# Graphite wafer boat for tube PECVD

**Who and why**
Solar cell makers coat wafers with silicon nitride in horizontal tube furnaces. The boat carries the wafers and serves as both plasma electrodes. They want full loads and boats they can repair.

**Goals**
- At least 550 wafers a load: 166 ±0.25 mm square, 0.17 mm thick, 11 g.
- Each wafer lies against its electrode.
- Worn wafer supports and cracked electrodes can be replaced singly.
- 1,000 boats a year, at a works cost of €4,500 or less.

**Limits**
- Overall 2250 x 510 x 260 mm; 40 kg empty.
- Plasma gap 10 to 13 mm, even to ±0.2 mm.
- Over 1 megohm between polarities, cold.

**Surroundings**
- 2 mbar, silane, ammonia, 40 kHz plasma; 20 to 550 °C, staying tight.
- Regular cleaning in hydrofluoric acid. No metal.

**Must fit**
- Four furnace supports, insulated from each other: centres 260 mm across, 1994 mm along, landings 13 x 42 mm.
- Loading paddle: flat ledges 21 mm above the supports, 63.5 to 193.5 mm either side of the boat's middle.
- Two furnace electrodes at the far end, in 6.5 mm bores at least 20 mm deep. Seen from the door they are 13.5 and 27 mm left of the middle, 50.5 and 151.5 mm above the supports. They may arrive 8 mm off line.
- A loader that lowers wafers upright from above, lays them against an electrode and can turn them up to 5°.

**Maker**
A carbon and technical-ceramics works: turning, wire erosion, sawing, milling, routing, moulding, grinding, extrusion, firing and purification. It buys from ceramics, quartz, carbon-composite and fastener suppliers.

---

## What the furnace and the wafers ask

The loads are small, but graphite is brittle. At the mass limit the loaded boat weighs 40 + 7 = 47 kg, or 115 N on each of four supports, and twice that if it lands on a diagonal pair. Heat is the harder case: everything clamped at 20 °C must still be clamped at 550 °C, 530 K higher, with no metal springs.

## Filling the tube

Upright electrodes of alternating polarity suit a loader that works from above. I choose an 11 mm gap and 2.5 mm plates, so the pitch is 13.5 mm.

| Choice | Taken | Alternative | Why the alternative loses |
|---|---|---|---|
| Wafers per gap | two, facing | one | 32 gaps x 10 = 320 wafers, under 550 |
| Places along a plate | 10 at 188 mm | 11 | the feet leave 1994 − 42 = 1952 mm, so a 177 mm pitch; 12 mm sleeves between places leave 165 mm for a 166 mm wafer |
| Inner plates | windowed | solid | ten windows take out 0.52 litre a plate; 31 solid plates would add about 29 kg |
| Wafer supports | pressed pins | ledges milled in the plate | a worn ledge scraps the plate, and each plate would start twice as thick |
| Insulators | alumina | quartz | hydrofluoric acid dissolves quartz |

Thirty-three plates make 32 gaps and 640 wafers. The plates are 434.5 mm across and the rods 460 mm. More plates would fit in 510 mm, but they add mass and cost for capacity nobody asked for. The odd number gives both outer plates the same polarity.

## Seating a wafer without a spring

Three pins hold each wafer. Their necks stand 166.5 mm apart across the seat, which takes the largest wafer, 166.25 mm. The bottom pin is 38 mm off the wafer's middle, so the weight turns the wafer until it bears on a low pin at one side and a high pin at the other. The seat leans 3° the same way.

The wafer goes down upright between upper sleeves 176 mm apart, and the loader turns it to the lean, 3° of the 5° it can manage, before letting go. Coned heads lead its edge into a 0.3 mm groove. It touches a rim about 10 mm wide round a 146 mm window, which is its electrical contact. The outer plates have only blind windows, 0.5 mm deep in their outer faces. Their wafer side is flat, so no air is shut in behind the wafer.

Each pin is a disc as thick as the plate with a head on both sides. Pressed flush, it sets both grooves at once. With 990 pins a boat, the cost aim rules out finer bands on pins and holes. Ordinary h6 discs of 9.02 mm and H7 holes of 9 mm are sorted into pairs 0.003 to 0.012 mm tight.

## Two circuits in one stack

Every plate has an upper ear at one end and a lower ear at the other. Set A, 17 plates, has its lower ears at the far end; set B, 16 plates, has its upper ears there. The far lower row therefore feeds A and the far upper row feeds B, with 70 mm of height between them. At the near end the rows swap and tie each set together again.

Graphite blocks fill the spaces between the ears of a row, and current passes through the clamped faces. Each row has one graphite and one alumina rod. An electrode block in each far row holds a vented 6.5 mm socket with a 27 mm funnel. The last ears of the upper rows are cut to 17 mm high, and the end blocks are bevelled to match.

## Staying tight at 550 °C

Twenty-two alumina tie rods run through the plates, with alumina sleeves between as hard stops. At 0.5 N m a rod pulls 0.5 / (0.2 x 0.008) = 312.5 N, which I take as 300 N. On a sleeve's 58 mm² that is 5.2 MPa, which squeezes the 82.5 mm of graphite by 5.2 / 11,000 x 82.5 = 0.04 mm. Rod and sleeves bring the take-up to 0.05 mm.

- Common graphite grows 4.5 µm/m K against alumina's 7.6: 82.5 mm x 3.1 µm/m K x 530 K = 0.14 mm lost. The stack would go slack.
- A grade growing 7.6 µm/m K, against alumina of 7.4 to 7.8, changes by 0.01 mm at most, if rods and sleeves are of one alumina. I specify that grade throughout.
- Bought rods and our own sleeves could sit at opposite ends of that range: 352 mm x 0.4 µm/m K x 530 K = 0.075 mm, more than the take-up. Their growth must be matched before release.

An ear row is all graphite and up to 434.5 mm long, so its alumina rod can differ by 0.05 mm. Two slit blocks in each row act as springs, with an estimated 0.1 to 0.3 mm of travel, still to be tested. Ear rods get 0.25 N m, about 150 N each.

## Standing and lifting

Each foot grips two ears in slots and stands on a toe with a 13 mm sole. Its 10 mm flange is the paddle's ledge. A far foot's toe stands 8.5 mm off the middle of its two ears. If they carried the foot's whole 230 N in a diagonal landing, the nearer would take 230 x 22 / 27 = 187 N. It would see 187 N x 47 mm on a 2.5 x 35 mm section, about 17 MPa against 58 MPa in bending. Hot, the boat grows 8 mm and slides on its toes.

## Pieces and how they are made

| Piece | Count | Material | Process and what it asks |
|---|---|---|---|
| Plates | 33 | graphite | sliced, ground to ±0.01 mm, routed in one set-up; one pin and tie-hole pattern for all |
| Wafer pins | 990 | graphite | turned, disc and grooves form-ground, sorted; lead-in on the disc |
| Plain and slit blocks | 32 + 8 | graphite | milled, drilled, faces ground; slits sawn from open faces |
| Bevelled blocks | 4 | graphite | milled; slot sawn in the wide pair |
| Electrode blocks | 2 | graphite | milled, drilled, coned, slot sawn |
| Feet | 4 | graphite | milled from solid, slots sawn; radii at the toe's root |
| Graphite rods | 4 | graphite | ground rod, ends threaded M8 |
| Nuts | 120 | graphite | hexagon bar, drilled, tapped, parted off |
| Sleeves | 704 | alumina | extruded, fired, ends ground; bore clears the rod as fired |
| Ceramic rods | 26 | alumina | bought threaded, 460 and 433 mm |

At 1,000 boats a year, routing from ground slices needs no dedicated tooling, and the shared hole pattern serves every kind of plate. Ceramic rods come from a works that already grinds threads in alumina.

## Building it up

1. Press 30 pins into each plate, under a hollow punch that lands on the plate.
2. Put 22 tie rods through an outer plate, with nuts behind it.
3. Add sleeves and plates in turn, A and B alternating, then close with nuts, finger-tight.
4. Slide blocks and feet between and over the ears from the ends. Chamfered ear tips lead them on.
5. Pass two rods through each row and fit their nuts.
6. Square the stack, tighten, and lock each nut with a second.

## Check against the brief

| Target | Verdict |
|---|---|
| 550 wafers | met: 640 |
| Wafer 166 ±0.25 mm | met: 166.5 mm seat |
| Wafer against its electrode | to be tested with the loader, and in pump-down, when air leaves the windows between two wafers |
| 2250 x 510 x 260 mm | met: 2036 x 460 x 231 mm |
| 40 kg empty | met: about 36 kg, of which the plates are 27 kg |
| Gap 10 to 13 mm | met: 11 mm |
| Gap even to ±0.2 mm | to be tested; sleeves set it only at the tie rods, and their length needs a tolerance, which isn't in the model yet |
| Over 1 megohm | to be tested; only alumina joins the sets |
| Tight to 550 °C | holds on paper only with rods and sleeves matched in growth; to be tested |
| Gases, plasma and acid; no metal | graphite and alumina only; life to be tested |
| Single replacement | met: pins push out; a plate comes out once the rods are drawn |
| Supports and ledges | met: 260 x 1994 mm, ledge at 21 mm |
| Furnace electrodes | met: bore straight for 24 mm; the funnel takes 8 mm off line |
| 1,000 a year | processes chosen for it; capacity to be tested |
| €4,500 | not costed; sorted pins, one hole pattern and bought rods serve it, but shop times and suppliers' prices have to be added up before release |

Trade-offs I accept:
- Near and far feet have opposite polarity, so the boat depends on the insulated supports.
- A wafer released upright may stick short of its seat. The loader must turn it.
- Ears that enter slots need plates picked for 0 to 0.02 mm of play, and must never be forced in.
- Changing one plate means drawing the rods.

One fault stays open: each funnel breaks 1.25 mm out of its block's side, leaving a thin edge that can chip. The funnel must shrink from 27 to 23 mm. Its 11.5 mm radius then stays inside the block and still covers the 8 + 3.25 = 11.25 mm that an off-line electrode needs.

design.py (build123d, millimetres) builds the pieces and their assembly, and ends with product, the parts list, where each made piece names the folder of its shop programs. Its other words: joins: how the copies of a body hold; order: each copy with the way it comes from, and how far; carries: the load of its use; yearly: how many are made in a year; spec: the ratings, loads, sizes and flows of such a product; tolerances: datums, sizes and fits that matter, by piece.

FILE: design.py
"""Graphite wafer boat for tube PECVD: 33 plates in two sets, A and B, for 640 solar wafers."""
from math import radians, tan

from build123d import *


# All graphite is one boat grade, which grows as the alumina does (7.4 to 7.8 um/m K), so the stack stays clamped: at 550 C
# a tie rod loses 0.01 at most of its 0.05 of take-up, and a ceramic ear rod 0.05 of the slit blocks' 0.1 to 0.3
GRADE = "purified isostatic, grows 7.6 um/m K, 58 MPa in bending"  # 38 MPa in tension

# Stack: plates stand at stations -16 to 16, set A on the even ones and set B on the odd
PLATE_T, GAP, LAST = 2.5, 11, 16
PITCH = PLATE_T + GAP
STATIONS = range(-LAST, LAST + 1)
NEAR, FAR = -1, 1

# Plates
PLACES, PLACE_PITCH = 10, 188
PLATE_H, EDGE, CORNER_R = 200, 10, 5  # EDGE: from a rod to the edges beside it
BODY_L = PLACES * PLACE_PITCH + 2 * EDGE
EAR_L, EAR_H, ROOT_R, NOTCHED_H, ROW_STEP = 68, 35, 25, 17, 105
LOWER, UPPER = EAR_H / 2, EAR_H / 2 + ROW_STEP  # middles of the two rows of ears
WINDOW, WINDOW_R, WINDOW_SHIFT, LEAN = 146, 20, 1.5, -3
RECESS = 0.5  # blind windows in an outer plate's outer face; its wafer side is flat and shuts no air in
EAR_LEAD = 0.6  # chamfers on both faces of an ear's tip lead the blocks and slots on

# Wafer pins
WAFER, WAFER_PLAY = 166, 0.5  # solar wafer M6; the loader turns it to the lean before it lets go
PIN_HOLE, PIN_L, HEAD_D = 9, 5, 6.8
PIN_TIGHT = 0.02  # discs ground to h6 are sorted to holes reamed to H7, and sit 0.003 to 0.012 tight
PIN_LEAD = 0.2  # lead-in on the disc, and the break of the hole's mouth
NECK_D, GROOVE, HEAD_CONE = 5, 0.3, 0.6  # the wafer's edge lies between plate and head
PIN_REACH, SIDE_PIN, BOTTOM_PIN = (WAFER + WAFER_PLAY + NECK_D) / 2, 39.5, 38  # from the wafer's middle

# Rods, sleeves and nuts: ISO metric M8 x 1.25. Tie rods are tightened to 0.5 N m (about 300 N),
# ear rods to 0.25 N m (about 150 N, so 300 N a row, which bends the slit blocks to 19 MPa)
ROD_D, THREAD_PITCH, ROD_CHAMFER, ROD_STEP = 8, 1.25, 1, 22
LONG_ROD = 460
SHORT_ROD = LONG_ROD - 2 * PITCH
THREAD_L, ROD_HOLE, SLEEVE_BORE = 18, 8.4, 8.4  # holes to ISO 273, fine
SLEEVE_D = 12
NUT_AF, NUT_T, NUT_BEVEL = 15, 5, 30

# Blocks
BLOCK_L, BLOCK_R, SMALL_R = ROD_STEP + 2 * EDGE, 3, 2
BLOCK_W, WIDE_W, FOOT_W = (n * PITCH - PLATE_T for n in (2, 4, 6))
ROD_Z = {LOWER: EDGE - EAR_H / 2, UPPER: EAR_H / 2 - EDGE}
ROW_Y = BODY_L / 2 + EAR_L - BLOCK_L / 2
SLOT_W = PLATE_T + 0.01  # plates are picked for 0 to 0.02 of play; the rods bend the slot shut, with 30 N or more on its ear
SLOT_BAND, PLATE_BAND = 0.015, 0.01  # plus or minus, on a slot's width and on a plate's thickness
SLOT_WEB = 5  # an electrode block's cheeks hinge on this web, beyond both rods, and clamp their ear
SLIT_W, SLIT_L, SLIT_X, RELIEF_D = 1, 25, 5.25, 3
BEVEL_X, BEVEL_ANGLE, SLOT_CHAMFER = -5, 30, 6  # BEVEL_X: the bevel's lower edge, from the block's middle
SHOULDER_X = BEVEL_X + (EAR_H - NOTCHED_H) * tan(radians(BEVEL_ANGLE))
SHOULDER_Z = EAR_H / 2 - NOTCHED_H
FUNNEL_D, FUNNEL_ANGLE, SOCKET_D, SOCKET_L, VENT_D = 27, 120, 6.5, 30, 3  # for the furnace's electrode
SOCKET_Z, DRILL_POINT = {LOWER: 2, UPPER: -2}, 140

# Feet: TOE_X and FLANGE_X count from the middle of the boat
FOOT_STATION = {NEAR: 10, FAR: 9}
FLANGE_X, FLANGE_W, FLANGE_T = 63.5, 130, 10
TOE_X, TOE_W, TOE_H, TOE_LAND = 130, 13, 21, 2.5
TOE_OUTER, TOE_INNER = 25, 30  # the flanks' angles from upright
TOE_R, TOE_CHAMFER = 3.5, 2
TOE_RUN_OUT = 2.5  # the chamfer ends in the cutter's cone
FOOT_H = FLANGE_T + TOE_H

# Patterns in a plate: x along the boat, y up from its lower edge
WINDOWS = [Location(((n - (PLACES - 1) / 2) * PLACE_PITCH + WINDOW_SHIFT, PLATE_H / 2), LEAN) for n in range(PLACES)]
SEAT = [(-PIN_REACH, -SIDE_PIN), (-BOTTOM_PIN, -PIN_REACH), (PIN_REACH, SIDE_PIN)]  # a wafer tips on the bottom pin into the other two
PINS = [Pos((window * Pos(*spot)).position) for window in WINDOWS for spot in SEAT]
TIES = [((n - PLACES / 2) * PLACE_PITCH, y) for y in (EDGE, PLATE_H - EDGE) for n in range(PLACES + 1)]


def ear_holes(end, row):
    """The inner hole takes the graphite rod, the outer one the ceramic rod."""
    return [(end * (ROW_Y + side * ROD_STEP / 2), row + ROD_Z[row]) for side in (-1, 1)]


def plate(upper_end, notched=False, short=False, outer_face=0):
    """An electrode plate with its upper ear at one end and its lower ear at the other."""
    ears = [(upper_end, UPPER), (-upper_end, LOWER)]
    lengths = {NEAR: EAR_L, FAR: EAR_L - ROD_STEP * short}  # a short ear ends inside an electrode block
    with BuildPart() as piece:
        with BuildSketch() as outline:
            Rectangle(BODY_L, PLATE_H, align=(Align.CENTER, Align.MIN))
            for end, row in ears:
                with Locations((end * (BODY_L + lengths[end]) / 2, row)):
                    Rectangle(lengths[end], EAR_H)
            if notched:
                with Locations((upper_end * (BODY_L / 2 + ROOT_R + EAR_L / 2), UPPER - NOTCHED_H)):
                    Rectangle(EAR_L, EAR_H, mode=Mode.SUBTRACT)
            corners = [Vector(v) for v in outline.vertices()]
            fillet([v for v in outline.vertices() if abs(v.X) < BODY_L / 2 + 1 and 1 < v.Y < PLATE_H - 1], ROOT_R)
            fillet([v for v in outline.vertices() if Vector(v) in corners], CORNER_R)
            with Locations(*TIES, *ear_holes(*ears[0]), *ear_holes(*ears[1])):
                Circle(ROD_HOLE / 2, mode=Mode.SUBTRACT)
            with Locations(*PINS):
                Circle(PIN_HOLE / 2, mode=Mode.SUBTRACT)
        extrude(amount=PLATE_T / 2, both=True)
        with BuildSketch(Plane.XY.offset(outer_face * PLATE_T / 2)), Locations(*WINDOWS):
            RectangleRounded(WINDOW, WINDOW, WINDOW_R)
        extrude(amount=RECESS if outer_face else PLATE_T, both=True, mode=Mode.SUBTRACT)  # the inner plates' windows go through
        with BuildSketch(Plane.XZ), Locations(*[(end * (BODY_L / 2 + length), 0) for end, length in lengths.items()]), GridLocations(0, PLATE_T, 1, 2):
            RegularPolygon(EAR_LEAD, 4)
        extrude(amount=PLATE_H, both=True, mode=Mode.SUBTRACT)
    return piece.part


def make_outer_plate():
    return plate(NEAR, notched=True, outer_face=1)


def make_mirrored_outer_plate():
    return plate(NEAR, notched=True, outer_face=-1)


def make_plate_a():
    return plate(NEAR)


def make_plate_b():
    return plate(FAR)


def make_notched_plate_a():
    return plate(NEAR, notched=True)


def make_notched_plate_b():
    return plate(FAR, notched=True)


def make_socket_plate_a():
    return plate(NEAR, short=True)


def make_socket_plate_b():
    return plate(FAR, short=True)


def pin_seat():
    """Corners (r, z) from the middle of the disc, over its face and the neck, to the rim of the head's cone."""
    disc, neck, face = (PIN_HOLE + PIN_TIGHT) / 2, NECK_D / 2, PLATE_T / 2
    return [(disc, 0), (disc, face - PIN_LEAD), (disc - PIN_LEAD / 2, face), (neck, face), (neck, face + GROOVE), (HEAD_D / 2, face + GROOVE + HEAD_CONE)]


def make_wafer_pin():
    """A disc as thick as the plate, with a neck and a coned head on each side. Pressed flush, it sets both grooves."""
    head, top = HEAD_D / 2, PIN_L / 2
    with BuildPart() as piece:
        with BuildSketch(Plane.XZ):
            Polygon((0, 0), *pin_seat(), (head, top - PIN_LEAD), (head - PIN_LEAD, top), (0, top), align=None)
            mirror(about=Plane.XZ)
        revolve(axis=Axis.Z)
    return piece.part


def make_sleeve():
    with BuildPart() as piece:
        Cylinder(SLEEVE_D / 2, GAP)
        Hole(SLEEVE_BORE / 2)
    return piece.part


def rod(length):
    with BuildPart() as piece:
        Cylinder(ROD_D / 2, length)
        chamfer(piece.edges().filter_by(GeomType.CIRCLE), ROD_CHAMFER)
    return piece.part


def make_long_ceramic_rod():
    return rod(LONG_ROD)


def make_short_ceramic_rod():
    return rod(SHORT_ROD)


def make_long_graphite_rod():
    return rod(LONG_ROD)


def make_short_graphite_rod():
    return rod(SHORT_ROD)


def make_nut():
    r, drop = NUT_AF / 2, NUT_T / 2
    with BuildPart() as piece:
        with BuildSketch():
            RegularPolygon(r, 6, major_radius=False)
        extrude(amount=NUT_T / 2, both=True)
        with BuildSketch(Plane.XZ):
            Polygon((0, -drop), (r, -drop), (r + drop / tan(radians(NUT_BEVEL)), 0), (r, drop), (0, drop), align=None)
        revolve(axis=Axis.Z, mode=Mode.INTERSECT)
        Hole(ROD_D / 2)
    return piece.part


def block(width, radius, row):
    """What all blocks share: a rounded bar along x, on the two rods of its row."""
    with BuildPart() as piece:
        with BuildSketch(Plane.YZ):
            RectangleRounded(BLOCK_L, EAR_H, radius)
            with Locations((0, ROD_Z[row])), GridLocations(ROD_STEP, 0, 2, 1):
                Circle(ROD_HOLE / 2, mode=Mode.SUBTRACT)
        extrude(amount=width / 2, both=True)
    return piece.part


def make_plain_block():
    return block(BLOCK_W, BLOCK_R, LOWER)


def make_slit_block():
    """Two slits from opposite faces make it the spring of its row."""
    with BuildPart() as piece:
        add(make_plain_block())
        with BuildSketch(Plane.XZ):
            for side in (-1, 1):
                with Locations((side * SLIT_X, side * (SLIT_L - EAR_H) / 2)):
                    Rectangle(SLIT_W, SLIT_L)
                with Locations((side * SLIT_X, side * (SLIT_L - EAR_H / 2))):
                    Circle(RELIEF_D / 2)
        extrude(amount=BLOCK_L / 2, both=True, mode=Mode.SUBTRACT)
    return piece.part


def bevelled_block(width):
    """The end of an upper row, cut away below on its outer side (+x)."""
    with BuildPart() as piece:
        add(block(width, SMALL_R, UPPER))
        with BuildSketch(Plane.YZ.offset(SHOULDER_X)):
            Rectangle(BLOCK_L, EAR_H)
            with Locations((0, SHOULDER_Z + NOTCHED_H / 2)):
                RectangleRounded(BLOCK_L, NOTCHED_H, SMALL_R, mode=Mode.SUBTRACT)  # its radii end square at the bevel
        extrude(amount=width, mode=Mode.SUBTRACT)
        with BuildSketch(Plane.XZ):
            Polygon((BEVEL_X, -EAR_H / 2), (SHOULDER_X, -EAR_H / 2), (SHOULDER_X, SHOULDER_Z), align=None)
        extrude(amount=BLOCK_L / 2, both=True, mode=Mode.SUBTRACT)
    return piece.part


def make_narrow_bevelled_block():
    return bevelled_block(BLOCK_W)


def make_wide_bevelled_block():
    """Its slot takes a notched ear; the floor falls at both ends to clear the notch's radius."""
    with BuildPart() as piece:
        add(bevelled_block(WIDE_W))
        with BuildSketch(Plane.YZ), Locations((0, SHOULDER_Z - SLOT_CHAMFER)):
            Rectangle(BLOCK_L, EAR_H, align=(Align.CENTER, Align.MIN))
            Trapezoid(BLOCK_L, SLOT_CHAMFER, 45, align=(Align.CENTER, Align.MIN), mode=Mode.SUBTRACT)
        extrude(amount=SLOT_W / 2, both=True, mode=Mode.SUBTRACT)
    return piece.part


def electrode_block(row):
    """A vented socket with a funnel in the end face (+y), and a slot behind for a short ear."""
    bore, vent = SOCKET_D / 2, VENT_D / 2
    funnel = (FUNNEL_D / 2 - bore) / tan(radians(FUNNEL_ANGLE / 2))
    point = (bore - vent) / tan(radians(DRILL_POINT / 2))
    mouth = (-PITCH, BLOCK_L / 2, SOCKET_Z[row])
    with BuildPart() as piece:
        add(block(WIDE_W, SMALL_R, row))
        with BuildSketch(Plane(mouth, x_dir=(1, 0, 0))):
            Polygon((0, 0), (0, -BLOCK_L), (vent, -BLOCK_L), (vent, -SOCKET_L - point), (bore, -SOCKET_L), (bore, -funnel), (FUNNEL_D / 2, 0), align=None)
        revolve(axis=Axis(mouth, (0, 1, 0)), mode=Mode.SUBTRACT)
        with Locations((0, -SLOT_WEB, 0)):
            Box(SLOT_W, BLOCK_L, EAR_H, mode=Mode.SUBTRACT)
    return piece.part


def make_upper_electrode_block():
    return electrode_block(UPPER)


def make_lower_electrode_block():
    return electrode_block(LOWER)


def foot_outline(end):
    """Corners (x, z) of toe, then flange and body; +x is outward. The toes of both ends stand in line."""
    inner, toe = (x - FOOT_STATION[end] * PITCH for x in (FLANGE_X, TOE_X - TOE_W / 2))
    outer, side, top = inner + FLANGE_W, FOOT_W / 2, EAR_H / 2
    under, sole = -top - FLANGE_T, -top - FOOT_H
    return [(toe - (TOE_H - TOE_LAND) * tan(radians(TOE_INNER)), under), (toe, sole + TOE_LAND), (toe, sole),
            (toe + TOE_W, sole), (toe + TOE_W + TOE_H * tan(radians(TOE_OUTER)), under),
            (outer, under), (outer, -top), (side, -top), (side, top), (-side, top), (-side, -top), (inner, -top), (inner, under)]


def toe_lead(end):
    """The line beside the toe's inner flank that its chamfers follow; they run out under the flange."""
    root, land, sole = (Vector(x - TOE_RUN_OUT + TOE_CHAMFER, z) for x, z in foot_outline(end)[:3])
    return [sole, land, root + (land - root).normalized() * (TOE_RUN_OUT + 1)]


def foot(end):
    corners, lead = foot_outline(end), toe_lead(end)
    with BuildPart() as piece:
        with BuildSketch(Plane.XZ) as outline:
            Polygon(*corners, align=None)
            fillet([outline.vertices().sort_by_distance(spot)[0] for spot in (corners[0], corners[4])], TOE_R)
            with GridLocations(2 * PITCH, 0, 2, 1):
                Rectangle(SLOT_W, EAR_H, mode=Mode.SUBTRACT)
        extrude(amount=BLOCK_L / 2, both=True)
        fillet(piece.edges().filter_by(Axis.X).group_by(Axis.Z)[-1], SMALL_R)
        for start, stop in zip(lead, lead[1:]):
            with BuildSketch(Plane.XZ.offset(-BLOCK_L / 2)):
                SlotCenterPoint((start + stop) / 2, stop, 2 * TOE_RUN_OUT)
            cut = extrude(amount=(TOE_CHAMFER + TOE_RUN_OUT) / 2, taper=45, mode=Mode.SUBTRACT)
            mirror(cut, about=Plane.XZ, mode=Mode.SUBTRACT)
        with BuildSketch(Plane.YZ), Locations((0, ROD_Z[LOWER])), GridLocations(ROD_STEP, 0, 2, 1):
            Circle(ROD_HOLE / 2)
        extrude(amount=FOOT_W / 2, both=True, mode=Mode.SUBTRACT)
    return piece.part


def make_near_foot():
    return foot(NEAR)


def make_far_foot():
    return foot(FAR)


def pair(*stations):
    return [side * k for k in stations for side in (-1, 1)]


# The stations of each kind of plate, and of each kind of block in the four rows
PLATES = {"Outer plate": [LAST], "Mirrored outer plate": [-LAST], "Notched plate B": pair(LAST - 1), "Notched plate A": pair(LAST - 2),
          "Plate A": pair(*range(2, LAST - 2, 2)), "Plate B": [1, *pair(*range(3, LAST - 2, 2))],
          "Socket plate A": [0], "Socket plate B": [-1]}
ROWS = {(NEAR, UPPER): {"Plain block": pair(1, 3, 5, 7, 9), "Slit block": pair(11), "Wide bevelled block": pair(14)},
        (NEAR, LOWER): {"Plain block": [0, *pair(2, 4, 14)], "Slit block": pair(6), "Near foot": pair(FOOT_STATION[NEAR])},
        (FAR, UPPER): {"Plain block": [2, *pair(4, 6, 8, 10)], "Slit block": pair(12), "Upper electrode block": [-1], "Narrow bevelled block": pair(14)},
        (FAR, LOWER): {"Plain block": pair(3, 13, 15), "Slit block": pair(5), "Lower electrode block": [0], "Far foot": pair(FOOT_STATION[FAR])}}

# The holes that each kind of rod goes through, and the station of the plates that its nuts bear on
A_GRAPHITE, A_CERAMIC = zip(ear_holes(NEAR, UPPER), ear_holes(FAR, LOWER))
B_GRAPHITE, B_CERAMIC = zip(ear_holes(NEAR, LOWER), ear_holes(FAR, UPPER))
RODS = [(hole, LAST) for hole in (*TIES, *A_CERAMIC, *A_GRAPHITE)] + [(hole, LAST - 1) for hole in B_CERAMIC + B_GRAPHITE]
NUTS = [(side, layer) for side in (-1, 1) for layer in (0, 1)]  # on each rod: a nut and its lock nut at each end


def across(x):
    """The plane of a plate at x."""
    return Pos(x, 0, FOOT_H) * Plane.YZ.location


def plates(name, part):
    return [across(k * PITCH) * part for k in PLATES[name]]


def rods(holes, part):
    return [across(0) * Pos(*hole) * part for hole in holes]


def blocks(name, part, turn=lambda end, row, k: Rot()):
    return [Pos(k * PITCH, end * ROW_Y, FOOT_H + row) * turn(end, row, k) * part
            for (end, row), kinds in ROWS.items() for k in kinds.get(name, [])]


def onto_rods(end, row, k):
    return Rot(Z=180 * (end == FAR)) * Rot(X=180 * (row == UPPER))


def outward(end, row, k):
    return Rot(Z=180 * (k < 0))


if __name__ == "__main__":
    pin, sleeve, nut = make_wafer_pin(), make_sleeve(), Rot(Z=30) * make_nut()
    assembly = Compound(children=[
        *plates("Outer plate", make_outer_plate()),  # Outer plate
        *plates("Mirrored outer plate", make_mirrored_outer_plate()),  # Mirrored outer plate
        *plates("Plate A", make_plate_a()),  # Plate A
        *plates("Plate B", make_plate_b()),  # Plate B
        *plates("Notched plate A", make_notched_plate_a()),  # Notched plate A
        *plates("Notched plate B", make_notched_plate_b()),  # Notched plate B
        *plates("Socket plate A", make_socket_plate_a()),  # Socket plate A
        *plates("Socket plate B", make_socket_plate_b()),  # Socket plate B
        *[across(k * PITCH) * spot * pin for k in STATIONS for spot in PINS],  # Wafer pin
        *[across((k - 0.5) * PITCH) * Pos(*hole) * sleeve for k in STATIONS[1:] for hole in TIES],  # Sleeve
        *rods([*TIES, *A_CERAMIC], make_long_ceramic_rod()),  # Long ceramic rod
        *rods(B_CERAMIC, make_short_ceramic_rod()),  # Short ceramic rod
        *rods(A_GRAPHITE, make_long_graphite_rod()),  # Long graphite rod
        *rods(B_GRAPHITE, make_short_graphite_rod()),  # Short graphite rod
        *[across(side * (k * PITCH + PLATE_T / 2 + (layer + 0.5) * NUT_T)) * Pos(*hole) * nut for side, layer in NUTS for hole, k in RODS],  # Nut
        *blocks("Plain block", make_plain_block(), onto_rods),  # Plain block
        *blocks("Slit block", make_slit_block(), onto_rods),  # Slit block
        *blocks("Wide bevelled block", make_wide_bevelled_block(), outward),  # Wide bevelled block
        *blocks("Narrow bevelled block", make_narrow_bevelled_block(), outward),  # Narrow bevelled block
        *blocks("Upper electrode block", make_upper_electrode_block()),  # Upper electrode block
        *blocks("Lower electrode block", make_lower_electrode_block()),  # Lower electrode block
        *blocks("Near foot", make_near_foot(), outward),  # Near foot
        *blocks("Far foot", make_far_foot(), outward),  # Far foot
    ])


def batch(name, size, n=0):
    """The names of the n-th batch of so many copies."""
    return [f"{name}-{n * size + i + 1}" for i in range(size)]


def put(copies, travel, x=0, y=0):
    return {"put": copies, "from": [x, y, 0], "travel": travel}


PLATE_AT = {k: f"{name}-{n + 1}" for name, stations in PLATES.items() for n, k in enumerate(stations)}
PINS_AT = {k: batch("Wafer pin", len(PINS), k + LAST) for k in STATIONS}


def order():
    """Pins into plates, under a hollow punch that lands on the plate; plates and sleeves onto the tie rods;
    blocks between the ears, where they lie on the stacking jig's bars until the ear rods are in."""
    ties, long_rods = len(TIES), batch("Long ceramic rod", len(TIES) + 2)
    nuts = [(batch("Nut", len(RODS), n), side) for n, (side, _) in enumerate(NUTS)]
    steps = []
    for n, k in enumerate(STATIONS):
        steps.append({"group": f"plate {n + 1}", "steps": [{"put": [PLATE_AT[k]]}, put(PINS_AT[k], GAP, x=1 if n else -1)]})
        steps.append(put([f"@plate {n + 1}"], LONG_ROD - n * PITCH, x=1))
        if n == 0:
            steps.append(put(long_rods[:ties], THREAD_L, x=1))
            steps += [put(copies[:ties], THREAD_L, x=side) for copies, side in nuts if side < 0]
        if k < LAST:
            steps.append(put(batch("Sleeve", ties, n), LONG_ROD - n * PITCH, x=1))
    steps += [put(copies[:ties], THREAD_L, x=side) for copies, side in nuts if side > 0]
    placed = []
    for (end, _), kinds in ROWS.items():
        for name, stations in kinds.items():
            steps.append(put([f"{name}-{placed.count(name) + i + 1}" for i in range(len(stations))], EAR_L, y=end))
            placed += [name] * len(stations)
    ear_rods = long_rods[ties:] + batch("Short ceramic rod", 2) + batch("Long graphite rod", 2) + batch("Short graphite rod", 2)
    return steps + [put(ear_rods, LONG_ROD, x=1)] + [put(copies[ties:], THREAD_L, x=side) for copies, side in nuts]


def made(name, finish, material="graphite", **more):
    return name, {"folder": name.lower().replace(" ", "_"), "material": material, "finish": finish, **more}


def thread(male, start, stop):
    return {"male": male, "d": ROD_D, "pitch": THREAD_PITCH, "from": [0, 0, start], "to": [0, 0, stop]}


def rod_threads(length):
    return [thread(True, side * length / 2, side * (length / 2 - THREAD_L)) for side in (-1, 1)]


def alumina_rod(name, length, grams):
    """Alumina grows like the sleeves and bears the cleaning acid."""
    sold_as = f"alumina tie rod {ROD_D} x {length:g}, both ends threaded"  # a boat spare from a ceramics works, as the shop can't thread alumina
    return name, {"bought": sold_as, "material": "ceramic Al2O3", "finish": "white ceramic", "grams": grams, "threads": rod_threads(length)}


def held(band, *spans):
    """Each span is a point on a datum face, and one on the face that is held to it."""
    return {"datums": [start for start, _ in spans], "features": [{"at": stop, "place": band} for _, stop in spans]}


def flanks(x):
    return [[x + side * SLOT_W / 2, 0, ROD_Z[UPPER]] for side in (-1, 1)]


TOLERANCES = {
    **{name: held(PLATE_BAND, [[0, PLATE_H / 2, side * PLATE_T / 2] for side in (-1, 1)]) for name in PLATES},
    **{f"{kind} block": held(SLOT_BAND, flanks(0)) for kind in ("Wide bevelled", "Upper electrode", "Lower electrode")},
    **{f"{kind} foot": held(SLOT_BAND, flanks(-PITCH), flanks(PITCH)) for kind in ("Near", "Far")},
}

PIECES = dict([
    *[made(name, "#262626 graphite") for name in (*PLATES, "Wafer pin")],
    made("Sleeve", "white ceramic", "ceramic Al2O3"),
    alumina_rod("Long ceramic rod", LONG_ROD, 90),
    alumina_rod("Short ceramic rod", SHORT_ROD, 85),
    made("Long graphite rod", "#383838 graphite", threads=rod_threads(LONG_ROD)),
    made("Short graphite rod", "#383838 graphite", threads=rod_threads(SHORT_ROD)),
    made("Nut", "#383838 graphite", threads=[thread(False, -NUT_T / 2, NUT_T / 2)]),
    made("Plain block", "#403668 graphite"),
    made("Slit block", "#583a1c graphite"),
    *[made(f"{kind} bevelled block", "#383838 graphite") for kind in ("Wide", "Narrow")],
    *[made(f"{kind} electrode block", "#007878 graphite") for kind in ("Upper", "Lower")],
    *[made(f"{kind} foot", "#007800 graphite") for kind in ("Near", "Far")],
])

product = {
    "name": "PECVD graphite wafer boat",
    "yearly": 1000,
    "pieces": PIECES,
    "tolerances": TOLERANCES,
    "joins": [[pin, PLATE_AT[k], "press"] for k in STATIONS for pin in PINS_AT[k]],  # all else is clamped by the nuts
    "order": order(),  # nuts stay finger-tight until the blocks are in and the stack is square
    "carries": [{"on": list(PLATE_AT.values()), "newtons": 70}],  # 640 wafers of 11 g, which load the plates through their pins
    "spec": {"size": [BODY_L + 2 * EAR_L, LONG_ROD, FOOT_H + PLATE_H], "grams": 36000,
             "wafer": WAFER,  # the side of a square, not a diameter
             "mbar": 2, "range_c": [20, 550], "meets": ["SiH4", "NH3 plasma", "HF"],
             "wetted": [f"{name}-1" for name in PIECES],  # and every other copy
             "mates": [["Plate A-1", "three-pin seat for a 166 mm square solar cell"],  # one for all 640
                       *[[f"{kind} electrode block-1", "furnace electrode socket 6.5"] for kind in ("Upper", "Lower")],
                       *[[f"{kind} foot-{n}", face] for kind in ("Near", "Far") for n in (1, 2)
                         for face in ("toe on the furnace's support", "ledge on the loading paddle")]]},
}
